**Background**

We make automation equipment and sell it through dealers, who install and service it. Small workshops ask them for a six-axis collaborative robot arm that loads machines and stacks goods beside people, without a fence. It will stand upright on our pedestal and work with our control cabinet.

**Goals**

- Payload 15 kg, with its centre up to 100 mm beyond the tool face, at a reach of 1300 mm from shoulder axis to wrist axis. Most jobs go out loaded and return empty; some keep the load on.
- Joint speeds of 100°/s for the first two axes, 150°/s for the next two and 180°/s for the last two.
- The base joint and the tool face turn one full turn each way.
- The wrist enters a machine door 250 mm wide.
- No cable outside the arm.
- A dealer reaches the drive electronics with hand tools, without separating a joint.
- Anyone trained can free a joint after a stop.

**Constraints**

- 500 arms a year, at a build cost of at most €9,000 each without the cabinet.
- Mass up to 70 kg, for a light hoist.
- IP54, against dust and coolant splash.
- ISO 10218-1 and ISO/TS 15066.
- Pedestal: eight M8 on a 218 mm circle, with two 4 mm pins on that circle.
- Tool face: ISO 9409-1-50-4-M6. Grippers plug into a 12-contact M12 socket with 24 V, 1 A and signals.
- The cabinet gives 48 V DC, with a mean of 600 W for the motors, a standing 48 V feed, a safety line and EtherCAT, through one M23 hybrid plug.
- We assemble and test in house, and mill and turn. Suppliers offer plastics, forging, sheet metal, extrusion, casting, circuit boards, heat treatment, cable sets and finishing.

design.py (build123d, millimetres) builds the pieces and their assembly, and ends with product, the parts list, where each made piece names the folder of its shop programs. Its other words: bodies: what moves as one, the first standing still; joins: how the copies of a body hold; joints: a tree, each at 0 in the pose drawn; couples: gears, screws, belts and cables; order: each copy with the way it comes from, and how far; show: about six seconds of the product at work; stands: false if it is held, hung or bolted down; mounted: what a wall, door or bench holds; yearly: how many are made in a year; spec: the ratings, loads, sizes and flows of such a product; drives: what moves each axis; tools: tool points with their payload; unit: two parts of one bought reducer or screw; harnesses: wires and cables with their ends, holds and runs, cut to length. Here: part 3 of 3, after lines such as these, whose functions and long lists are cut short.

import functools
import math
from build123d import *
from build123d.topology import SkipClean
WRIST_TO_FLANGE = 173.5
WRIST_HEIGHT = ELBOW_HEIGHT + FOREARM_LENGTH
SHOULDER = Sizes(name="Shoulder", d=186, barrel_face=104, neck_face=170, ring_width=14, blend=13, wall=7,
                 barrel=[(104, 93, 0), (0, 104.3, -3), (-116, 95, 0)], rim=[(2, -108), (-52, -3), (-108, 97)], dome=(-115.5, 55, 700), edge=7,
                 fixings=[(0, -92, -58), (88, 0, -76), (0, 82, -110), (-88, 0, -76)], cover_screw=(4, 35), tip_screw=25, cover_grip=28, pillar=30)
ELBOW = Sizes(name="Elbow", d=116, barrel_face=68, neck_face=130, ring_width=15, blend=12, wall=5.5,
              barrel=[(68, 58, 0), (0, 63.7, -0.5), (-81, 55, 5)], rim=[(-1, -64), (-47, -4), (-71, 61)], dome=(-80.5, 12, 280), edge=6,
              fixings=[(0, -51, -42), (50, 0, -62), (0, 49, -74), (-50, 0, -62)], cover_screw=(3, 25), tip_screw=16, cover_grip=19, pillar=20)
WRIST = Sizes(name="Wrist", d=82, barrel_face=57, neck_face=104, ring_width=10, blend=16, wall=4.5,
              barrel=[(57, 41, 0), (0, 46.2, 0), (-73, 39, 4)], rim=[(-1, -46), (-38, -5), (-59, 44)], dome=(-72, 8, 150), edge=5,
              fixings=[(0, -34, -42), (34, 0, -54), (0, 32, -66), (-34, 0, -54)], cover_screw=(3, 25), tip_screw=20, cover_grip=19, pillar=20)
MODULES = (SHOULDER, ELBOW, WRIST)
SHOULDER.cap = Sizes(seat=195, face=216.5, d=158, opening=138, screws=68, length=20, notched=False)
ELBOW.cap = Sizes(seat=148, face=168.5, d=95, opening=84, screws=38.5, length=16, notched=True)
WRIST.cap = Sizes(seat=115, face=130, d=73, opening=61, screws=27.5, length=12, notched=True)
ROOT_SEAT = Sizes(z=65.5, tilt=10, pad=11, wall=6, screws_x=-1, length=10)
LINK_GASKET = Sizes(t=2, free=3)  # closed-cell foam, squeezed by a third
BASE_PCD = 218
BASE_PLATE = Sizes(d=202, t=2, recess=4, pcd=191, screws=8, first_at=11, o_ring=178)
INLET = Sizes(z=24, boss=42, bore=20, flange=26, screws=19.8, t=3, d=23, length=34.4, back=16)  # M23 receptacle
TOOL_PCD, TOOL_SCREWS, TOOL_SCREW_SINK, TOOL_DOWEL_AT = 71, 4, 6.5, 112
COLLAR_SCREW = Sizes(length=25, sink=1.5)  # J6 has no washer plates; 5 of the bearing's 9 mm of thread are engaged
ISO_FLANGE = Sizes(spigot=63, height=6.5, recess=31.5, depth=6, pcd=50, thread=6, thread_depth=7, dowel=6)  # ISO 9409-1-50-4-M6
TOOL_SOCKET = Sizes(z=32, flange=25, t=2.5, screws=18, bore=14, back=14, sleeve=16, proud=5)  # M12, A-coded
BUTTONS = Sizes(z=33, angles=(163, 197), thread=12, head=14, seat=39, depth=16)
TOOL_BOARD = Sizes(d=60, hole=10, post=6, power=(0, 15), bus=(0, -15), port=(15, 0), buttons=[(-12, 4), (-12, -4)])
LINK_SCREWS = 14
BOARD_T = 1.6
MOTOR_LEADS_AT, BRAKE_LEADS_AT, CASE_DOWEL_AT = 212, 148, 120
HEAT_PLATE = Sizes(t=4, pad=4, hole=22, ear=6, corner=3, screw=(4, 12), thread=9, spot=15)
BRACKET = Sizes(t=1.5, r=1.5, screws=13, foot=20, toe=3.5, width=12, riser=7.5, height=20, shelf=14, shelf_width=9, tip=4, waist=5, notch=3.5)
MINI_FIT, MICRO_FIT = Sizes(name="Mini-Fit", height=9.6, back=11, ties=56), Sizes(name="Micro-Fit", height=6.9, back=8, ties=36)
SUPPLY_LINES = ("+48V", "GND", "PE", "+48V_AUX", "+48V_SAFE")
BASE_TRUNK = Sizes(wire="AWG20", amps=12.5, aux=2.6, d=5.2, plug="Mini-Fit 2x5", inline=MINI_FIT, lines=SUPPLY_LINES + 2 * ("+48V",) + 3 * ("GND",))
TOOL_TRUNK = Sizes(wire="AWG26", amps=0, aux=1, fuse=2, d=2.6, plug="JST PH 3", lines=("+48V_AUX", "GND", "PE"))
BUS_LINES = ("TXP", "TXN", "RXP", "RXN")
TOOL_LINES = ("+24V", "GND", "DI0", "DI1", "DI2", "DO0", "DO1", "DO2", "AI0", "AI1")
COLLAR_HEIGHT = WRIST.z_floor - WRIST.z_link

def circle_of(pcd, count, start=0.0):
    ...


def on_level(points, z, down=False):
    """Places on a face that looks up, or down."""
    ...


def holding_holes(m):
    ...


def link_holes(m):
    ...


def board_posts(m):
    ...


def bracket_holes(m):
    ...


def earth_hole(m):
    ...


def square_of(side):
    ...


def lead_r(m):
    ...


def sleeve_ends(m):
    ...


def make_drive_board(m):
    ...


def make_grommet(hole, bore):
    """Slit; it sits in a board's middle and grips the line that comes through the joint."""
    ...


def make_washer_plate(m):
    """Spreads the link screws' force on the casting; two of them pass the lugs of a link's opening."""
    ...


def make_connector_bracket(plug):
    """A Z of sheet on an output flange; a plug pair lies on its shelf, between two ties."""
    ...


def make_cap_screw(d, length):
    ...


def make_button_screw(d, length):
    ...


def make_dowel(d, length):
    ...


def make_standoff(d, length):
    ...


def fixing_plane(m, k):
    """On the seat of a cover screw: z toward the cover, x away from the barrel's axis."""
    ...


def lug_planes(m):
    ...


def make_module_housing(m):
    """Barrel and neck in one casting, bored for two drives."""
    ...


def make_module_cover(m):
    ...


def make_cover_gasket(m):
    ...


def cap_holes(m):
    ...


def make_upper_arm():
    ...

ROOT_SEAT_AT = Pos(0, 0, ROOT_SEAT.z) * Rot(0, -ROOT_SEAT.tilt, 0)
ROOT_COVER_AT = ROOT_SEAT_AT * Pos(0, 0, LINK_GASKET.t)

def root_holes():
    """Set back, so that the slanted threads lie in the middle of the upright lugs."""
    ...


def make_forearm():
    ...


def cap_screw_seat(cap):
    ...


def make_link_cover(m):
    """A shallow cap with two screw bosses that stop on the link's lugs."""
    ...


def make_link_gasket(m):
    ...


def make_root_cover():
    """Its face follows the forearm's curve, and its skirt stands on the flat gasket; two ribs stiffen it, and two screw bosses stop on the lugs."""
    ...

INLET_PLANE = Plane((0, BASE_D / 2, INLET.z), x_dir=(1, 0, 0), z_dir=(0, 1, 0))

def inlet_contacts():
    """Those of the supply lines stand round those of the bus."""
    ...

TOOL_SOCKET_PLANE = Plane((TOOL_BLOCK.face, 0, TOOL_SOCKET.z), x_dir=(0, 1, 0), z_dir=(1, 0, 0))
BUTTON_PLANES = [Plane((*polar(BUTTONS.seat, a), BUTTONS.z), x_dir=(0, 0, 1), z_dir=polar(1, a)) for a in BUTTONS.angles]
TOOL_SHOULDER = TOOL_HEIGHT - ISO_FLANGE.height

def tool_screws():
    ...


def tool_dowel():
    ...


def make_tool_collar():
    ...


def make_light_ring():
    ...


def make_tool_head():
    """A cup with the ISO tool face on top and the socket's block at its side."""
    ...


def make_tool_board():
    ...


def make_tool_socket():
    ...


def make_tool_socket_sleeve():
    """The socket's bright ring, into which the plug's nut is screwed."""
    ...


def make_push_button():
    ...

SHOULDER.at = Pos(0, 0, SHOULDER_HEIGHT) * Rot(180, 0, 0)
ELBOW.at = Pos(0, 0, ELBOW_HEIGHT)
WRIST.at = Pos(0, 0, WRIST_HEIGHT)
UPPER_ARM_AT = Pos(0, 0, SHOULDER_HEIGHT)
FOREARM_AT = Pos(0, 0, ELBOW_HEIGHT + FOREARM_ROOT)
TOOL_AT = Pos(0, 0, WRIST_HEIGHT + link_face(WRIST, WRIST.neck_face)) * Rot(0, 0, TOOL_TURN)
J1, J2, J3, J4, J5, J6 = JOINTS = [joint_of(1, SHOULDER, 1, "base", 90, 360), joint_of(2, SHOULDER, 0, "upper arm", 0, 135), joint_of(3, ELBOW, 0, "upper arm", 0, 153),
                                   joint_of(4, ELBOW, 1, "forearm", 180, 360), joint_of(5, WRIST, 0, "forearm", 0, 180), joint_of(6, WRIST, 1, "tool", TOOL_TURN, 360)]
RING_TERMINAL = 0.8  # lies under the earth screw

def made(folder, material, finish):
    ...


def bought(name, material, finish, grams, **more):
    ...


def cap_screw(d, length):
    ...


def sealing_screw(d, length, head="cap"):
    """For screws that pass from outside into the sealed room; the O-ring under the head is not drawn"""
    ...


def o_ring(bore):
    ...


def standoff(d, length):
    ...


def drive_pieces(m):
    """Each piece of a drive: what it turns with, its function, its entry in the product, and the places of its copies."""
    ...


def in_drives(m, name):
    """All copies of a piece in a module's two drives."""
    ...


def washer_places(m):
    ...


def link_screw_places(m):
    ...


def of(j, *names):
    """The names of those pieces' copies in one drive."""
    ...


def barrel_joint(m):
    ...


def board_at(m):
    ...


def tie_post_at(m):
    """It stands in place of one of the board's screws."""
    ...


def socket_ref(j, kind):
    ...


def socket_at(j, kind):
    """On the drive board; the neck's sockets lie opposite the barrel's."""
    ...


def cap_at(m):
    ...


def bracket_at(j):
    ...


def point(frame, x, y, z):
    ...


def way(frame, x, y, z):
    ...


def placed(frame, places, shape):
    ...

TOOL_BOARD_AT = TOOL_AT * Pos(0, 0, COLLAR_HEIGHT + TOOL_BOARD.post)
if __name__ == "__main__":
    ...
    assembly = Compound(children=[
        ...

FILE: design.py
        ELBOW.at * make_cover_gasket(ELBOW),  # Elbow cover gasket-1
        ELBOW.at * make_module_cover(ELBOW),  # Elbow cover-1
        *placed(ELBOW.at, [fixing_plane(ELBOW, k).location for k in (0, 1, 3)], make_cap_screw(*ELBOW.cover_screw)),  # Elbow cover screw
        ELBOW.at * fixing_plane(ELBOW, 2).location * make_cap_screw(ELBOW.cover_screw[0], ELBOW.tip_screw),  # Elbow cover tip screw-1
        cap_at(ELBOW) * Pos(0, 0, -LINK_GASKET.t) * make_link_gasket(ELBOW),  # Elbow link gasket-1
        cap_at(ELBOW) * make_link_cover(ELBOW),  # Elbow link cover-1
        *placed(cap_at(ELBOW), on_level(cap_holes(ELBOW), cap_screw_seat(ELBOW.cap)), make_cap_screw(3, ELBOW.cap.length)),  # Elbow link cover screw
        WRIST.at * make_module_housing(WRIST),  # Wrist housing-1
        *in_drives(WRIST, "motor case"),  # Wrist motor case
        *in_drives(WRIST, "stator"),  # Wrist stator
        *in_drives(WRIST, "wave spring"),  # Wrist wave spring
        *in_drives(WRIST, "rotor bearing outer ring"),  # Wrist rotor bearing outer ring
        *in_drives(WRIST, "rotor bearing inner ring"),  # Wrist rotor bearing inner ring
        *in_drives(WRIST, "rotor shaft"),  # Wrist rotor shaft
        *in_drives(WRIST, "snap ring"),  # Wrist snap ring
        *in_drives(WRIST, "magnet rotor"),  # Wrist magnet rotor
        *in_drives(WRIST, "tube bearing outer ring"),  # Wrist tube bearing outer ring
        *in_drives(WRIST, "tube bearing inner ring"),  # Wrist tube bearing inner ring
        *in_drives(WRIST, "tube seal"),  # Wrist tube seal
        *in_drives(WRIST, "bearing plate"),  # Wrist bearing plate
        *in_drives(WRIST, "shaft seal"),  # Wrist shaft seal
        *in_drives(WRIST, "flexspline"),  # Wrist flexspline
        *in_drives(WRIST, "wave generator"),  # Wrist wave generator
        *in_drives(WRIST, "circlip"),  # Wrist circlip
        *in_drives(WRIST, "output bearing outer ring"),  # Wrist output bearing outer ring
        *in_drives(WRIST, "output bearing inner ring"),  # Wrist output bearing inner ring
        *in_drives(WRIST, "case screw"),  # Wrist case screw
        *in_drives(WRIST, "case dowel"),  # Wrist case dowel
        *in_drives(WRIST, "circular spline"),  # Wrist circular spline
        *in_drives(WRIST, "output flange"),  # Wrist output flange
        *in_drives(WRIST, "output tube"),  # Wrist output tube
        *in_drives(WRIST, "cable sleeve"),  # Wrist cable sleeve
        *in_drives(WRIST, "flange screw"),  # Wrist flange screw
        *in_drives(WRIST, "link dowel"),  # Wrist link dowel
        *in_drives(WRIST, "brake"),  # Wrist brake
        *in_drives(WRIST, "brake disc"),  # Wrist brake disc
        *in_drives(WRIST, "brake screw"),  # Wrist brake screw
        *in_drives(WRIST, "motor encoder ring"),  # Wrist motor encoder ring
        *in_drives(WRIST, "motor encoder set screw"),  # Wrist motor encoder set screw
        *in_drives(WRIST, "output encoder ring"),  # Wrist output encoder ring
        *in_drives(WRIST, "output encoder set screw"),  # Wrist output encoder set screw
        *in_drives(WRIST, "encoder post"),  # Wrist encoder post
        *in_drives(WRIST, "encoder board"),  # Wrist encoder board
        *in_drives(WRIST, "encoder screw"),  # Wrist encoder screw
        *in_drives(WRIST, "joint ring"),  # Wrist joint ring
        *in_drives(WRIST, "output seal"),  # Wrist output seal
        *in_drives(WRIST, "housing seal"),  # Wrist housing seal
        *in_drives(WRIST, "ring screw"),  # Wrist ring screw
        *[place * make_washer_plate(WRIST) for place in washer_places(WRIST)],  # Wrist washer plate
        *[place * make_cap_screw(WRIST.screw, WRIST.link_length) for place in link_screw_places(WRIST)],  # Wrist link screw
        *placed(barrel_joint(WRIST).at, on_level(board_posts(WRIST), WRIST.z_rear, down=True), make_standoff(WRIST.post, WRIST.board_post)),  # Wrist board post
        board_at(WRIST) * make_drive_board(WRIST),  # Wrist drive board-1
        *placed(board_at(WRIST), on_level(board_posts(WRIST)[1:], BOARD_T), make_cap_screw(WRIST.post, 6)),  # Wrist board screw
        tie_post_at(WRIST) * make_standoff(WRIST.post, WRIST.tie_post),  # Wrist tie post-1
        board_at(WRIST) * make_grommet(WRIST.board.hole, barrel_joint(WRIST).trunk.d),  # Wrist grommet-1
        WRIST.at * lug_planes(WRIST)[0].location * make_standoff(WRIST.cover_screw[0], WRIST.pillar),  # Wrist cover pillar-1
        WRIST.at * make_cover_gasket(WRIST),  # Wrist cover gasket-1
        WRIST.at * make_module_cover(WRIST),  # Wrist cover-1
        *placed(WRIST.at, [fixing_plane(WRIST, k).location for k in (0, 1, 3)], make_cap_screw(*WRIST.cover_screw)),  # Wrist cover screw
        WRIST.at * fixing_plane(WRIST, 2).location * make_cap_screw(WRIST.cover_screw[0], WRIST.tip_screw),  # Wrist cover tip screw-1
        cap_at(WRIST) * Pos(0, 0, -LINK_GASKET.t) * make_link_gasket(WRIST),  # Wrist link gasket-1
        cap_at(WRIST) * make_link_cover(WRIST),  # Wrist link cover-1
        *placed(cap_at(WRIST), on_level(cap_holes(WRIST), cap_screw_seat(WRIST.cap)), make_cap_screw(3, WRIST.cap.length)),  # Wrist link cover screw
        UPPER_ARM_AT * make_upper_arm(),  # Upper arm-1
        FOREARM_AT * make_forearm(),  # Forearm-1
        FOREARM_AT * ROOT_SEAT_AT * make_link_gasket(ELBOW),  # Forearm root gasket-1
        FOREARM_AT * ROOT_COVER_AT * make_root_cover(),  # Forearm root cover-1
        *placed(FOREARM_AT * ROOT_COVER_AT, on_level(root_holes(), cap_screw_seat(ROOT_SEAT)), make_button_screw(3, ROOT_SEAT.length)),  # Root cover screw
        *[bracket_at(j) * make_connector_bracket(MINI_FIT) for j in (J1, J2, J3)],  # Long connector bracket
        *[bracket_at(j) * make_connector_bracket(MICRO_FIT) for j in (J4, J5)],  # Connector bracket
        *[j.out * place * make_cap_screw(3, 6) for j in JOINTS[:5] for place in on_level(bracket_holes(j.m), j.m.z_output + BRACKET.t)],  # Bracket screw

        *[j.out * place * make_cap_screw(3, 6) for j in JOINTS[:5] for place in on_level(earth_hole(j.m), j.m.z_output + RING_TERMINAL)],  # Earth screw
        *placed(J6.out, on_level(bracket_holes(WRIST) + earth_hole(WRIST), WRIST.z_output), make_cap_screw(3, 5)),  # Blanking screw
        TOOL_AT * make_tool_collar(),  # Tool collar-1
        *placed(TOOL_AT, on_level(link_holes(WRIST), COLLAR_HEIGHT - COLLAR_SCREW.sink), make_cap_screw(WRIST.screw, COLLAR_SCREW.length)),  # Tool collar screw
        *placed(TOOL_AT, on_level(tool_dowel(), COLLAR_HEIGHT - 4), make_dowel(3, 8)),  # Tool dowel
        *placed(TOOL_AT, on_level(holding_holes(WRIST), COLLAR_HEIGHT), make_standoff(3, TOOL_BOARD.post)),  # Tool board post
        TOOL_BOARD_AT * make_tool_board(),  # Tool board-1
        TOOL_BOARD_AT * make_grommet(TOOL_BOARD.hole, TOOL_TRUNK.d),  # Tool grommet-1
        *placed(TOOL_BOARD_AT, on_level(holding_holes(WRIST), BOARD_T), make_cap_screw(3, 6)),  # Tool board screw
        TOOL_AT * Pos(0, 0, COLLAR_HEIGHT) * make_light_ring(),  # Light ring-1
        TOOL_AT * make_tool_head(),  # Tool head-1
        *placed(TOOL_AT, on_level(tool_screws(), TOOL_SHOULDER - TOOL_SCREW_SINK), make_cap_screw(4, 40)),  # Tool head screw
        TOOL_AT * TOOL_SOCKET_PLANE.location * make_tool_socket(),  # Tool socket-1
        TOOL_AT * TOOL_SOCKET_PLANE.location * make_tool_socket_sleeve(),  # Tool socket sleeve-1
        *placed(TOOL_AT * TOOL_SOCKET_PLANE.location, on_level(square_of(TOOL_SOCKET.screws), TOOL_SOCKET.t), make_button_screw(2.5, 8)),  # Tool socket screw
        *placed(TOOL_AT, [plane.location for plane in BUTTON_PLANES], make_push_button()),  # Push button
    ])


# ================================================================ wiring
# Motor supply, +48V: 12.5 A at the inlet socket. The control box, which is left out, has the breaker, and on the arm's side of its contactors the resistor for what the motors feed back.
# Two drive boards pass it on through a slow fuse: a mean of 6 A to the elbow (8 A fuse) and 3 A to the wrist (5 A).
# Standing supply, +48V_AUX: 2.6 A from ahead of the contactors, through a 4 A fuse in the box. It feeds processors, encoders, bus and brakes, and through 2 A the tool; no stop cuts it.
# From it each drive board makes 12 V, 5 V for the encoders and 3.3 V for logic; the tool board makes 24 V, 1 A for its port, and 3.3 V.
# Stop line, +48V_SAFE: 3 mA from the box's safety relay, through 0.5 A. On each drive board it holds on the switch that gives 12 V to the gate drivers of bridges and brakes.
# Stop, category 1: at the pendant's button the drives brake with their motors (J2, lowering its full load at full speed, in 0.4 s) and close the brakes while the motors still hold.
# After 0.6 s the relay opens the contactors and the stop line, whatever the processors do: the motors lose their torque and every brake coil is cut off. The tool keeps its grip.
# Release while the stop stands, with the contactors open: a hold-to-run key on the pendant feeds the stop line alone, and the chosen brake is opened over the bus.
# Without pendant or bus, a button for each axis on its drive board, under the slanted cover, opens that brake while it is held. Either way the bridge damps the axis by shorting its motor.
# Bus: EtherCAT on two twisted pairs beside the supply; the inlet's port has a transformer, each port inside the arm a common-mode choke for each pair.
# Lines: loose, fine-stranded PTFE wires that twist along the hollow shafts; J1 has several thin wires for each pole, which bear more twist than one thick one.
# Plugs: a contact carries 4.2 A at most in the base (6 A while J2 lifts its full load at full speed), 6 A in the upper arm and 3 A in the forearm.
# Earth: one conductor from the inlet to the tool, through the ring terminal on each output flange; housings and tool head take it through their boards' posts.
# Motors: a three-phase bridge each, at J3 and J8; 17.5 A rated and 34 A peak at the shoulder, 10.9 and 15 at the elbow, 4.6 and 6.9 at the wrist.
# Brakes: 48 V coils at J4 and J9, behind a 1 A fuse and a high-side switch that pulses them down to a third once they are open.
# Each has a low-side switch with a 60 V clamp, which brings its current down seven times as fast as a diode would.
# Encoders: a reader board between the two rings of each drive, at J5 and J10. The module keeps each output's angle and turn in its own FRAM; without power the brakes hold it there.
# Tool: port at J3 and buttons at J4 and J5 of the tool board, which also carries the lamps.
SUPPLY_COLOURS = dict(zip(SUPPLY_LINES, ("red", "black", "green-yellow", "brown", "violet")))
THIN_LINES = {"+48V_AUX": "AWG22", "+48V_SAFE": "AWG26"}
BUS_COLOURS = ("orange", "yellow", "blue", "white")
ENCODER_LINES = {"+5V": "red", "GND": "black", "ENC_SCK": "yellow", "ENC_MOSI": "orange", "ENC_MISO": "green", "CS_MOTOR": "blue", "CS_OUTPUT": "white"}
TOOL_COLOURS = ("brown", "blue", "white", "green", "pink", "yellow", "black", "grey", "red", "violet")
FREE_LENGTHS = {"J1 motor": [130], "J1 brake": [55], "J1 encoder": [45], "J2 motor": [148], "J2 brake": [95], "J2 encoder": [85],
                "J3 motor": [120], "J3 brake": [65], "J3 encoder": [50], "J4 motor": [115], "J4 brake": [55], "J4 encoder": [45],
                "J5 motor": [90], "J5 brake": [55], "J5 encoder": [45], "J6 motor": [80], "J6 brake": [45], "J6 encoder": [40],
                "Inlet line": [90, 17.2], "J1 line": [310, 90, 115, 17.2, 85], "J2 line": [255, 95, 100, 17.2, 85], "J3 line": [195, 80, 75, 17.2, 75], "J4 line": [235, 80, 85, 10.2, 65],
                "J5 line": [165, 60, 70, 10.2, 55], "J6 line": [160, 60, 70, 40, 40], "Upper arm line": [17.2, 700, 17.2], "Forearm line": [10.2, 425, 10.2], "Tool port": [65], "Button 1": [55], "Button 2": [55]}


def harness(name, after, ends, runs, wires, cables=(), holds=None):
    """Each run is its two ends with the points between them; its free length is put in here."""
    return {"name": name, "after": after, "ends": ends, "holds": holds or {}, "wires": wires, "cables": list(cables),
            "runs": [{**run, "via": [run["via"][0], length, *run["via"][1:]]} for run, length in zip(runs, FREE_LENGTHS[name])]}


def run(*via, **words):
    return {"via": via, **words}


def plug(j, kind, **words):
    return {"board": f"{j.m.name} drive board-1", "ref": socket_ref(j, kind), "keyed": f"marked {j.name}", **words}


def over_socket(j, kind, height):
    return point(board_at(j.m), *socket_at(j, kind), height)


def past_edge(j, y, off=4):
    """Where a drive's leads pass the flat of the board."""
    side = -1 if j.neck else 1
    return point(board_at(j.m), -side * (j.m.board.across / 2 + off), side * y, BOARD_T + 4)


def loop_height(m):
    return min(50, m.barrel_face + m.z_board - m.dome[0] - 15)


def trunk_conductors(trunk, first, second, earth=(), jacket=False):
    """The wires and the two pairs. first, second: the end that takes the supply, the end that takes the bus, and the name of the bus port there.
    Where a line lies still, each pair is a cable; in a joint it is the same 100 ohm pair without a jacket, whose lay of 12 mm changes by an eighth at a full turn."""
    (power0, bus0, port0), (power1, bus1, port1) = first, second
    fused, wires = ">".join(dict.fromkeys(trunk.lines[0] + "_OUT" * (port == "OUT_") for port in (port0, port1))), []
    amps = dict(zip(SUPPLY_LINES, (trunk.amps, trunk.amps + trunk.aux, 0, trunk.aux, 0.003)))
    for pin, line in enumerate(trunk.lines, 1):
        stops = [f"{power0}.{pin}", *(earth if line == "PE" else ()), f"{power1}.{pin}"]
        net, size = (fused, trunk.wire) if pin == 1 else (line, THIN_LINES.get(line, trunk.wire))
        wires += [[net, a, b, f"{size} {SUPPLY_COLOURS[line]} PTFE flex", round(amps[line] / trunk.lines.count(line), 3)] for a, b in zip(stops, stops[1:])]
    pin0, pin1 = (1 + len(trunk.lines) * (power == bus) for power, bus, _ in (first, second))
    cores = [[">".join(dict.fromkeys((port0 + line, port1 + line))), str(pin0 + k), str(pin1 + k), colour, 0.05] for k, (line, colour) in enumerate(zip(BUS_LINES, BUS_COLOURS))]
    if jacket:
        return wires, [{"kind": "2xAWG28 twisted pair cable", "d": 1.9, "from": bus0, "to": bus1, "cores": pair} for pair in (cores[:2], cores[2:])]
    return wires + [[net, f"{bus0}.{a}", f"{bus1}.{b}", f"AWG28 {colour} PTFE flex twisted pair", amps] for net, a, b, colour, amps in cores], []


def module_end(j):
    """The line's two plugs on the drive board, its hold there, the points between the hollow shaft and that hold, and the runs to the plugs."""
    m, board = j.m, board_at(j.m)
    ends = {kind: plug(j, kind, fitted_in_place=j is not J2) for kind in ("power", "bus")}
    bore = [point(j.at, 0, 0, z) for z in sleeve_ends(m)[::-1]]
    if j.neck:
        hold = {"tie": f"{m.name} tie post-1", "at": point(tie_post_at(m), m.post + j.trunk.d / 2 + 0.4, 0, m.tie_post - 6), "along": way(board, 0, 0, 1)}
        bore.append(point(board, m.board.across / 2 + j.trunk.d, m.post_r / 3, 0))
    else:
        hold = {"by": f"{m.name} grommet-1", "at": point(board, 0, 0, BOARD_T / 2), "along": way(board, 0, 0, 1)}
    tails = [run("board", [(a + b) / 2 for a, b in zip(point(board, *(board_posts(m)[0] if j.neck else (0, 0)), h), over_socket(j, kind, h))], kind)
             for kind, h in (("power", loop_height(m)), ("bus", m.tie_post + 12))]
    return ends, hold, bore, tails, ("power", "bus", "OUT_" if j.second else "IN_")


def on_shelf(j, y, height):
    return point(bracket_at(j), BRACKET.shelf, y, BRACKET.height + height)


def bracket_of(j):
    return f"Long connector bracket-{j.number}" if j.trunk.inline is MINI_FIT else f"Connector bracket-{j.number - 3}"


def bracket_tie(j, side):
    """side is -1 toward the joint and 1 toward the link."""
    return {"tie": bracket_of(j), "at": on_shelf(j, side * j.trunk.inline.ties / 2, j.trunk.d / 2 + 0.7), "along": way(bracket_at(j), 0, 1, 0)}


def inline_plug(j, side):
    pair, columns = j.trunk.inline, len(j.trunk.lines + BUS_LINES) // 2
    return {"on": bracket_of(j), "by": f"{pair.name} 2x{columns}", "at": on_shelf(j, 0, pair.height / 2 + 0.35), "out": way(bracket_at(j), 0, side, 0), "row": way(bracket_at(j), 1, 0, 0)}


def joint_line(j):
    """From a drive board through the hollow shaft to the bracket, and on to the plug in the link; both earth wires are crimped in one ring terminal."""
    m, curl = j.m, point(bracket_at(j), 0, -j.trunk.inline.ties / 2 - 2 * j.trunk.d, BRACKET.height + 3)
    ends, hold, bore, tails, at_board = module_end(j)
    (x, y), = earth_hole(m)
    ends["earth"] = {"on": f"Earth screw-{j.number}", "by": "ring M3", "mm2": 2.5, "at": point(j.out, x, y, m.z_output), "out": way(j.out, -0.3, 0.95, 0), "row": way(j.out, 0, 0, 1)}
    ends["link"] = inline_plug(j, -1)
    return harness(f"{j.name} line", f"Earth screw-{j.number}", ends, [run("bracket", curl, *bore, "board"), *tails, run("link", "bracket"), run("bracket", "earth")],
                   *trunk_conductors(j.trunk, ("link", "link", ""), at_board, ["earth.1"]), {"board": hold, "bracket": bracket_tie(j, -1)})


def inlet_line():
    """The socket is wired on the bench; its crimped leads go ahead of it through the base's bore, and are then pushed into their plug."""
    power, data = inlet_contacts()
    contacts = dict(zip(SUPPLY_LINES, power))
    pins = {str(k): point(INLET_PLANE.location, *p, -INLET.back) for k, p in enumerate([contacts[line] for line in BASE_TRUNK.lines] + data, 1)}
    ends = {"inlet": {"on": "Inlet socket-1", "by": "lead", "at": point(INLET_PLANE.location, 0, 0, -INLET.back), "out": [0, -1, 0], "pins": pins}, "plug": {**inline_plug(J1, 1), "mates": "J1 line.link", "fitted_in_place": True}}
    return harness("Inlet line", "Earth screw-1", ends, [run("inlet", "tie"), run("tie", "plug")], *trunk_conductors(BASE_TRUNK, *((end, end, "") for end in ends), jacket=True), {"tie": bracket_tie(J1, 1)})


def link_line(name, lower, upper, *points):
    """Drawn into the link and tied at its lower end before the next module goes on."""
    first, last = (f"Earth screw-{j.number}" for j in (lower, upper))
    ends = {end: {**inline_plug(j, 1), "mates": f"{j.name} line.link", "after": after} for end, j, after in (("lower", lower, first), ("upper", upper, last))}
    return harness(name, first, ends, [run("lower", "lower tie"), run("lower tie", *points, "upper tie", cover="braid"), run("upper tie", "upper")],
                   *trunk_conductors(lower.trunk, *((end, end, "") for end in ends), jacket=True), {"lower tie": bracket_tie(lower, 1), "upper tie": {**bracket_tie(upper, 1), "after": last}})


def tool_line():
    ends, hold, bore, tails, at_board = module_end(J6)
    ends.update({f"tool {kind}": {"board": "Tool board-1", "ref": ref} for kind, ref in (("power", "J1"), ("bus", "J2"))})
    loops = [run("tool", point(TOOL_BOARD_AT, x / 2, y / 2, 19), f"tool {kind}") for kind, (x, y) in (("power", TOOL_BOARD.power), ("bus", TOOL_BOARD.bus))]
    return harness("J6 line", "Tool grommet-1", ends, [run("tool", *bore, "board"), *tails, *loops], *trunk_conductors(TOOL_TRUNK, at_board, ("tool power", "tool bus", "IN_")),
                   {"board": hold, "tool": {"by": "Tool grommet-1", "at": point(TOOL_BOARD_AT, 0, 0, BOARD_T / 2), "along": [0, 0, 1]}})


def drive_leads(j):
    m, axis, after, back = j.m, "AB"[j.neck], f"{j.m.name} grommet-1", way(j.at, 0, 0, -1)
    motor, brake = (j.at * Rot(0, 0, angle) * Pos(r, 0, m.z_brake) for angle, r in ((MOTOR_LEADS_AT, lead_r(m)), (BRAKE_LEADS_AT, m.brake.d / 2 - 2.5)))
    gauge, y = {"Shoulder": 14, "Elbow": 16, "Wrist": 20}[m.name], 0.55 * lead_r(m)
    return [harness(f"{j.name} motor", after, {"motor": {"on": of(j, "stator")[0], "by": "lead", "at": point(motor, 0, 0, 0), "out": back, "row": way(motor, 0, 1, 0), "pitch": m.motor.wire + 0.1}, "drive": plug(j, "motor")},
                    [run("motor", past_edge(j, y), point(board_at(m), *((-1 if j.neck else 1) * v for v in (-m.board.across / 4, (y + m.board.motor[1]) / 2)), loop_height(m)), "drive")],
                    [[axis + phase, f"motor.{k}", f"drive.{k}", f"AWG{gauge} {colour} PTFE", m.motor.amps] for k, (phase, colour) in enumerate(zip("UVW", ("brown", "black", "grey")), 1)]),
            harness(f"{j.name} brake", after, {"brake": {"on": of(j, "brake")[0], "by": "lead", "at": point(brake, 0, 0, 0), "out": back, "row": way(brake, 0, 1, 0), "pitch": 1.5}, "drive": plug(j, "brake")},
                    [run("brake", past_edge(j, -y), "drive", cover="twisted")], [["+48V_BRAKE", "brake.1", "drive.1", "AWG26 red PTFE", 0.35], [f"{axis}_BRAKE", "brake.2", "drive.2", "AWG26 blue PTFE", 0.35]]),
            harness(f"{j.name} encoder", after, {"reader": {"board": of(j, "encoder board")[0], "ref": "J1"}, "drive": plug(j, "encoder")}, [run("reader", past_edge(j, -4, 3), "drive", cover="twisted")],
                    [[f"{net}>{axis}_{net}" if net.startswith("CS") else net, f"reader.{k}", f"drive.{k}", f"AWG28 {colour} PTFE", 0.05] for k, (net, colour) in enumerate(ENCODER_LINES.items(), 1)])]


def tool_leads():
    socket, buttons = TOOL_AT * TOOL_SOCKET_PLANE.location * Pos(0, 0, -TOOL_SOCKET.back), [TOOL_AT * plane.location * Pos(0, 0, -BUTTONS.depth) for plane in BUTTON_PLANES]
    pins = {str(k): point(socket, x, y, 0) for k, (x, y) in enumerate(circle_of(6, 9) + circle_of(2.4, 1), 1)}
    return [harness("Tool port", "Tool grommet-1", {"board": {"board": "Tool board-1", "ref": "J3"}, "socket": {"on": "Tool socket-1", "by": "lead", "at": point(socket, 0, 0, 0), "out": way(socket, 0, 0, -1), "pins": pins}},
                    [run("board", "socket")], [[net, f"board.{k}", f"socket.{k}", f"AWG26 {colour} PTFE", 1 if k < 3 else 0.2] for k, (net, colour) in enumerate(zip(TOOL_LINES, TOOL_COLOURS), 1)]),
            *(harness(f"Button {k}", "Tool grommet-1", {"board": {"board": "Tool board-1", "ref": f"J{3 + k}", "keyed": f"marked {k}"},
                                                        "button": {"on": f"Push button-{k}", "by": "lead", "at": point(at, 0, 0, 0), "out": way(at, 0, 0, -1), "row": way(at, 0, 1, 0), "pitch": 2}},
                      [run("board", point(TOOL_AT, 2, side * 14, 38), "button", cover="twisted")],
                      [[f"BUTTON{k}", "board.1", "button.1", "AWG28 white PTFE", 0.01], ["GND", "board.2", "button.2", "AWG28 black PTFE", 0.01]]) for k, side, at in zip((1, 2), (1, -1), buttons))]


HARNESSES = [*(leads for j in JOINTS for leads in drive_leads(j)), *(joint_line(j) for j in JOINTS[:5]), inlet_line(),
             link_line("Upper arm line", J2, J3, point(UPPER_ARM_AT, 162, -35, 80), point(UPPER_ARM_AT, 160, 0, 370), point(UPPER_ARM_AT, 119, 30, 670)),
             link_line("Forearm line", J4, J5, point(FOREARM_AT, 50, -30, 50), point(FOREARM_AT, 98, 0, 200), point(FOREARM_AT, 96, 23, 375)), tool_line(), *tool_leads()]


# ================================================================ the product
def numbered(name, count, first=1):
    return [f"{name}-{first + k}" for k in range(count)]


def put(copies, way=None, travel=60):
    return {"put": copies, "from": way, "travel": travel} if way else {"put": copies}


def drive_copies(j, role):
    return of(j, *[name for name, piece in drive_pieces(j.m).items() if piece.role == role])


def drive_joins(j):
    pairs = [("stator", "motor case", "glue"), ("magnet rotor", "rotor shaft", "glue"), ("wave generator", "rotor shaft", "glue"),
             ("tube bearing outer ring", "rotor shaft", "press"), ("tube seal", "rotor shaft", "press"),
             ("rotor bearing inner ring", "rotor shaft", "press"), ("shaft seal", "bearing plate", "press"), ("output seal", "joint ring", "press"), ("output tube", "output flange", "press"),
             ("cable sleeve", "output tube", "stake"), ("case dowel", "motor case", "press"), ("link dowel", "output flange", "press"), ("circlip", "rotor shaft", "snap"), ("snap ring", "rotor shaft", "snap")]
    return [[copy, of(j, other)[0], how] for name, other, how in pairs for copy in of(j, name)]


def drive_steps(j):
    """A drive is built on the bench, from the motor case outward and then at its back. The gear is greased once the wave generator's bond has set."""
    front, back, far = way(j.at, 0, 0, 1), way(j.at, 0, 0, -1), 160
    outer, inner = of(j, "rotor bearing outer ring"), of(j, "rotor bearing inner ring")
    return [
        {"group": f"{j.name} rotor", "steps": [put(of(j, "rotor shaft")), put(of(j, "magnet rotor"), back, far), put([outer[1], inner[1]], front),
                                               put(of(j, "tube bearing outer ring", "tube bearing inner ring"), back), put(of(j, "tube seal"), front)]},
        {"group": f"{j.name} plate", "steps": [put(of(j, "bearing plate")), put(of(j, "shaft seal"), front)]},
        {"group": f"{j.name} output", "steps": [put(of(j, "output flange")), put(of(j, "output tube"), back), put(of(j, "cable sleeve"), front, far), put(of(j, "link dowel"), front)]},
        {"group": f"{j.name} ring", "steps": [put(of(j, "joint ring")), put(of(j, "output seal"), back), put(of(j, "housing seal"), back)]},
        {"group": f"{j.name} drive", "steps": [
            put(of(j, "motor case")), put(of(j, "case dowel"), back), put(of(j, "stator"), front, far), put([f"@{j.name} rotor"], front, far),
            put([outer[0], inner[0]], back), put(of(j, "snap ring"), back), put(of(j, "brake", "brake disc"), back), put(of(j, "brake screw"), back), put(of(j, "wave spring"), front),
            put([f"@{j.name} plate"], front, far), put(of(j, "flexspline"), front), put(of(j, "output bearing outer ring", "output bearing inner ring"), front), put(of(j, "case screw"), back, far),
            put(of(j, "circular spline"), front), put(of(j, "wave generator"), front), put(of(j, "circlip"), front), put([f"@{j.name} output"], front, far), put(of(j, "flange screw"), front),
            put(of(j, "motor encoder ring"), back), put(of(j, "encoder post"), back), put(of(j, "encoder board"), back), put(of(j, "encoder screw"), back), put(of(j, "output encoder ring"), back),
            put(of(j, "motor encoder set screw"), way(j.at, -1, 0, 0)), put(of(j, "output encoder set screw"), way(j.at, 1, 0, 0))]}]


def board_parts(m):
    cooling = [[f"{m.name} heat plate-1"], numbered(f"{m.name} heat plate screw", 4), numbered(f"{m.name} heat pad", 2)] if m.heat else []
    return [numbered(f"{m.name} board post", 4), *cooling, [f"{m.name} drive board-1"], [*numbered(f"{m.name} board screw", 3), f"{m.name} tie post-1"], [f"{m.name} grommet-1"]]


def module_steps(m):
    joints, back = [j for j in JOINTS if j.m is m], [-1, 0, 0]
    fit = [put(copies, way(j.at, 0, 0, 1), 140) for j in joints for copies in ([f"@{j.name} drive"], [f"@{j.name} ring"], of(j, "ring screw"))]
    board = [put(copies, back, 120) for copies in board_parts(m)]
    return [*(step for j in joints for step in drive_steps(j)), {"group": f"{m.name} module", "steps": [put([f"{m.name} housing-1"]), *fit, *board]}]


def module_cover(m):
    return [[f"{m.name} cover pillar-1"], [f"{m.name} cover gasket-1"], [f"{m.name} cover-1"], [*numbered(f"{m.name} cover screw", 3), f"{m.name} cover tip screw-1"]]


def link_cover(m):
    return [[f"{m.name} link gasket-1"], [f"{m.name} link cover-1"], numbered(f"{m.name} link cover screw", 2)]


def washer_plates(j):
    return numbered(f"{j.m.name} washer plate", 2, 2 * j.second + 1)


def link_screws(j):
    return numbered(f"{j.m.name} link screw", LINK_SCREWS, LINK_SCREWS * j.second + 1)


def bracket_parts(j):
    return [[bracket_of(j)], numbered("Bracket screw", 2, 2 * j.number - 1), [f"Earth screw-{j.number}"]]


def link_steps(j):
    """The bracket goes in over the axis and is then slid outward."""
    out, (bracket, *screws) = way(j.at, 0, 0, 1), bracket_parts(j)
    return [put(washer_plates(j), out, 130), put(link_screws(j), out, 130),
            {"put": bracket, "path": [way(j.out, 0, 0, 3), way(j.out, 11, 0, 0), way(j.out, 0, 0, 130)]}, *(put(copies, out, 130) for copies in screws)]


def flat(*lists):
    return [copy for steps in lists for step in steps for copy in step]


def grommet(hole, bore):
    return bought(f"slit cable grommet for a hole of {hole}, cable {bore}", "rubber EPDM", "black rubber", round(hole * hole / 200, 1))


def cooling_pieces(m):
    pad = "thermal gap pad {} x {} x {}, 5 W/m K, adhesive on one side".format(*m.heat.pad, HEAT_PLATE.pad)
    return {f"{m.name} heat plate": made(f"{m.name} heat plate", "aluminium 6061-T6", "aluminium"), f"{m.name} heat plate screw": {"bought": "ISO7380 M{}x{}".format(*HEAT_PLATE.screw)},
            f"{m.name} heat pad": bought(pad, "silicone", "grey rubber", 6)}


def module_pieces(m):
    n, d = m.name, m.cover_screw[0]
    return {f"{n} housing": made(f"{n} housing", "aluminium A356", PAINT), **{f"{n} {name}": piece.entry for name, piece in drive_pieces(m).items()}, **(cooling_pieces(m) if m.heat else {}),
            f"{n} washer plate": made(f"{n} washer plate", "structural steel S355", "zinc steel"), f"{n} link screw": cap_screw(m.screw, m.link_length),
            f"{n} board post": standoff(m.post, m.board_post), f"{n} drive board": made(f"{n} drive board", "FR4", "green"), f"{n} board screw": cap_screw(m.post, 6),
            f"{n} tie post": standoff(m.post, m.tie_post), f"{n} grommet": grommet(m.board.hole, barrel_joint(m).trunk.d),
            f"{n} cover pillar": standoff(d, m.pillar), f"{n} cover gasket": made(f"{n} cover gasket", "foam", "black rubber"),
            f"{n} cover": made(f"{n} cover", "PC-ABS", GLOSS), f"{n} cover screw": sealing_screw(*m.cover_screw), f"{n} cover tip screw": sealing_screw(d, m.tip_screw),
            f"{n} link gasket": made(f"{n} link gasket", "foam", "black rubber"), f"{n} link cover": made(f"{n} link cover", "PC-ABS", GLOSS),
            f"{n} link cover screw": sealing_screw(3, m.cap.length)}


def module_body(m):
    return [f"{m.name} housing-1", *flat(board_parts(m), module_cover(m)), *(copy for j in JOINTS if j.m is m for copy in drive_copies(j, "fixed"))]


def outputs(link):
    return [copy for j in JOINTS if j.link == link for copy in drive_copies(j, "output") + (washer_plates(j) + link_screws(j) + flat(bracket_parts(j)) if j is not J6 else [])]


def hinges(j):
    """The axis itself, and the motor's rotor."""
    module, line = j.m.name.lower(), {"type": "hinge", "axis": [0, 0, 1] if j.neck else [1, 0, 0]}
    on, moves = (module, j.link) if j.second else (j.link, module)
    return [{"name": j.name, **line, "at": point(j.at, 0, 0, j.m.z_bearing - j.m.roller.w / 2), "on": on, "moves": moves, "range": [-j.travel, j.travel]},
            {"name": f"{j.name} rotor", **line, "at": point(j.at, 0, 0, j.m.z_stack), "on": module, "moves": f"{j.name} rotor"}]


PAINT, GLOSS, SATIN = "white paint", "#0b0b0d plastic", "anodised aluminium"
ROOT_COVER = [["Forearm root gasket-1"], ["Forearm root cover-1"], numbered("Root cover screw", 2)]
TOOL_INSIDE = [numbered("Blanking screw", 3), ["Tool collar-1"], numbered("Tool collar screw", LINK_SCREWS), ["Tool dowel-1"], numbered("Tool board post", 2), ["Tool board-1"], numbered("Tool board screw", 2), ["Tool grommet-1"], ["Light ring-1"]]
TOOL_PORT = [["Tool socket-1", "Tool socket sleeve-1"], numbered("Tool socket screw", 4)]
M12_SOCKET = "M12 flange socket, A-coded, 12 contacts, with leads and flange gasket"
ABOVE, BELOW, LEFT, RIGHT = [0, 0, 1], [0, 0, -1], [-1, 0, 0], [1, 0, 0]

product = {
    "name": "Six-axis collaborative robot arm, 1300 mm reach",
    "yearly": 500,
    "pieces": {
        "Base": made("base", "aluminium A356", PAINT),
        "Base seal": o_ring(BASE_PLATE.o_ring),
        "Base plate": made("base plate", "galvanised steel DX51D", "zinc steel"),
        "Base plate screw": {"bought": "ISO7380 M3x8"},
        "Inlet socket": bought("M23 hybrid flange receptacle, 5 power contacts 28 A and 4 data contacts, with crimped leads and flange gasket", "brass", "nickel", 70),
        "Inlet screw": cap_screw(3, 8),
        **module_pieces(SHOULDER), **module_pieces(ELBOW), **module_pieces(WRIST),
        "Upper arm": made("upper arm", "aluminium A356", PAINT),
        "Forearm": made("forearm", "aluminium A356", PAINT),
        "Forearm root gasket": made("elbow link gasket", "foam", "black rubber"),
        "Forearm root cover": made("forearm root cover", "PC-ABS", GLOSS),
        "Root cover screw": sealing_screw(3, ROOT_SEAT.length, "button"),
        "Long connector bracket": made("long connector bracket", "structural steel S355", "zinc steel"),
        "Connector bracket": made("connector bracket", "structural steel S355", "zinc steel"),
        "Bracket screw": cap_screw(3, 6),
        "Earth screw": cap_screw(3, 6),
        "Blanking screw": sealing_screw(3, 5),  # J6 has no bracket; these shut its flange's three holes to the grease room
        "Tool collar": made("tool collar", "aluminium 6061-T6", SATIN),
        "Tool collar screw": cap_screw(WRIST.screw, COLLAR_SCREW.length),
        "Tool dowel": {"bought": "ISO2338 3x8"},
        "Tool board post": standoff(3, TOOL_BOARD.post),
        "Tool board": made("tool board", "FR4", "green"),
        "Tool board screw": cap_screw(3, 6),
        "Tool grommet": grommet(TOOL_BOARD.hole, TOOL_TRUNK.d),
        "Light ring": made("light ring", "silicone", "clear"),
        "Tool head": made("tool head", "aluminium 6061-T6", SATIN),
        "Tool head screw": sealing_screw(4, 40),
        "Tool socket": bought(M12_SOCKET, "zinc", "black paint", 19),
        "Tool socket sleeve": bought(M12_SOCKET, "brass", "nickel", 3),
        "Tool socket screw": {"bought": "ISO7380 M2.5x8"},
        "Push button": bought("flush push button M12, momentary, 24 V, with leads and panel seal", "stainless steel", "stainless steel", 8,
                              threads=[{"male": True, "d": BUTTONS.thread, "pitch": 0.75, "from": [0, 0, 0], "to": [0, 0, -9]}]),
    },
    "bodies": {
        "base": ["Base-1", *outputs("base")],
        "shoulder": module_body(SHOULDER),
        "upper arm": ["Upper arm-1", *outputs("upper arm"), *flat(link_cover(SHOULDER), link_cover(ELBOW))],
        "elbow": module_body(ELBOW),
        "forearm": ["Forearm-1", *outputs("forearm"), *flat(ROOT_COVER, link_cover(WRIST))],
        "wrist": module_body(WRIST),
        "tool": list(dict.fromkeys(["Tool head-1", *outputs("tool"), *flat(TOOL_INSIDE, TOOL_PORT), *numbered("Tool head screw", 4), *numbered("Push button", 2)])),
        **{f"{j.name} rotor": drive_copies(j, "rotor") for j in JOINTS},
    },
    "joins": [*(join for j in JOINTS for join in drive_joins(j)), ["Tool dowel-1", "Tool collar-1", "press"], ["Tool grommet-1", "Tool board-1", "snap"],
              *([f"{m.name} grommet-1", f"{m.name} drive board-1", "snap"] for m in MODULES), *([f"{m.name} cover gasket-1", f"{m.name} housing-1", "glue"] for m in MODULES),
              *([pad, f"{m.name} heat plate-1", "glue"] for m in MODULES if m.heat for pad in numbered(f"{m.name} heat pad", 2))],
    # The ranges are the controller's limits; there are no stops.
    "joints": [hinge for j in JOINTS for hinge in hinges(j)],
    # With the flexspline held, the circular spline turns with the motor, once in ratio + 1 turns.
    "couples": [{"follows": f"{j.name} rotor", "drive": j.name, "ratio": (j.m.ratio + 1) * (1 if j.second else -1), "between": of(j, "wave generator", "circular spline" if j.second else "flexspline"), "unit": True} for j in JOINTS],
    # rated is the lesser of what the motor gives through the gear without end (410, 169 and 47 N m) and the mean that the gear bears over a work cycle (586, 140 and 51).
    # Stretched out level, with the payload's centre 100 from the flange, J2, J3 and J5 carry 389, 159 and 42 N m; their brakes hold 847, 322 and 85.
    # Size 25 is the largest gear that the elbow's ring of 116 takes; the maker's size 32 is 132 across. In that pose J3 is over its gear's mean, but under its motor's 169 and the peak.
    # Its cubic mean is 127 N m loaded out and empty back, and 136 N m with the load kept on and swung 60 degrees each way; kept level, the gear has two thirds of its life.
    "drives": [{"joint": j.name, "by": of(j, "stator", "magnet rotor"), "rated": j.m.rated, "peak": j.m.peak, "speed": j.m.speed, "brake": True} for j in JOINTS],
    "tools": [{"on": "Tool head-1", "at": [0, 0, WRIST_HEIGHT + WRIST_TO_FLANGE], "payload_kg": 15}],
    "harnesses": HARNESSES,
    # The link screws are class 10.9, tightened to 11, 5.5 and 3 kN, which the washer plates spread to under 75 MPa on the castings. Friction then holds 1400, 425 and 155 N m at the outputs.
    # All screws in metal take threadlocker, the output flanges a bead of sealant, and the gears their grease; none of these is a step here
    "order": [
        *module_steps(SHOULDER), *module_steps(ELBOW), *module_steps(WRIST),
        {"group": "tool head", "steps": [put(["Tool head-1"]), *(put(copies, way(TOOL_AT, 1, 0, 0)) for copies in TOOL_PORT),
                                         *(put([f"Push button-{k + 1}"], way(TOOL_AT, *plane.z_dir)) for k, plane in enumerate(BUTTON_PLANES))]},
        {"group": "foot", "steps": [put(["Base-1"]), put(["Inlet socket-1"], [0, 1, 0]), put(numbered("Inlet screw", 4), [0, 1, 0]), put(["@Shoulder module"], ABOVE), *link_steps(J1),
                                    put(["Base seal-1"], BELOW), put(["Base plate-1"], BELOW), put(numbered("Base plate screw", BASE_PLATE.screws), BELOW)]},
        put(["@foot"]),
        put(["Upper arm-1"], RIGHT), *link_steps(J2),
        put(["@Elbow module"], LEFT), *link_steps(J3),
        put(["Forearm-1"], ABOVE), *link_steps(J4),
        put(["@Wrist module"], LEFT), *link_steps(J5),
        *(put(copies, ABOVE) for copies in (*TOOL_INSIDE, ["@tool head"], numbered("Tool head screw", 4))),
        *(put(copies, way(FOREARM_AT * ROOT_SEAT_AT, 0, 0, 1)) for copies in ROOT_COVER),
        *(put(copies, RIGHT) for m in MODULES for copies in link_cover(m)),
        *(put(copies, LEFT, 130) for m in MODULES for copies in module_cover(m)),
    ],
    "show": [{"move": {"J1": -50, "J2": 35, "J3": 85, "J5": 60}, "seconds": 1.2},
             {"move": {"J2": 48, "J3": 88, "J5": 44, "J6": 90}, "seconds": 0.7},
             {"move": {"J2": 25, "J3": 80, "J5": 75}, "seconds": 0.6},
             {"move": {"J1": 70, "J6": -90}, "seconds": 1.4},
             {"move": {"J2": 40, "J3": 55, "J4": 90, "J5": -105}, "seconds": 1.2},
             {"move": {"J1": 0, "J2": 0, "J3": 0, "J4": 0, "J5": 0, "J6": 0}, "seconds": 1.2}],
    "stands": False,
    "mounted": ["Base-1"],
    "spec": {"grams": 60000, "size": [None, None, WRIST_HEIGHT + WRIST_TO_FLANGE], "volts": 48, "watts": 600, "ip": 54,
             "mates": [["Tool head-1", f"PCD {ISO_FLANGE.pcd}"], ["Base-1", f"PCD {BASE_PCD}"]]},
}
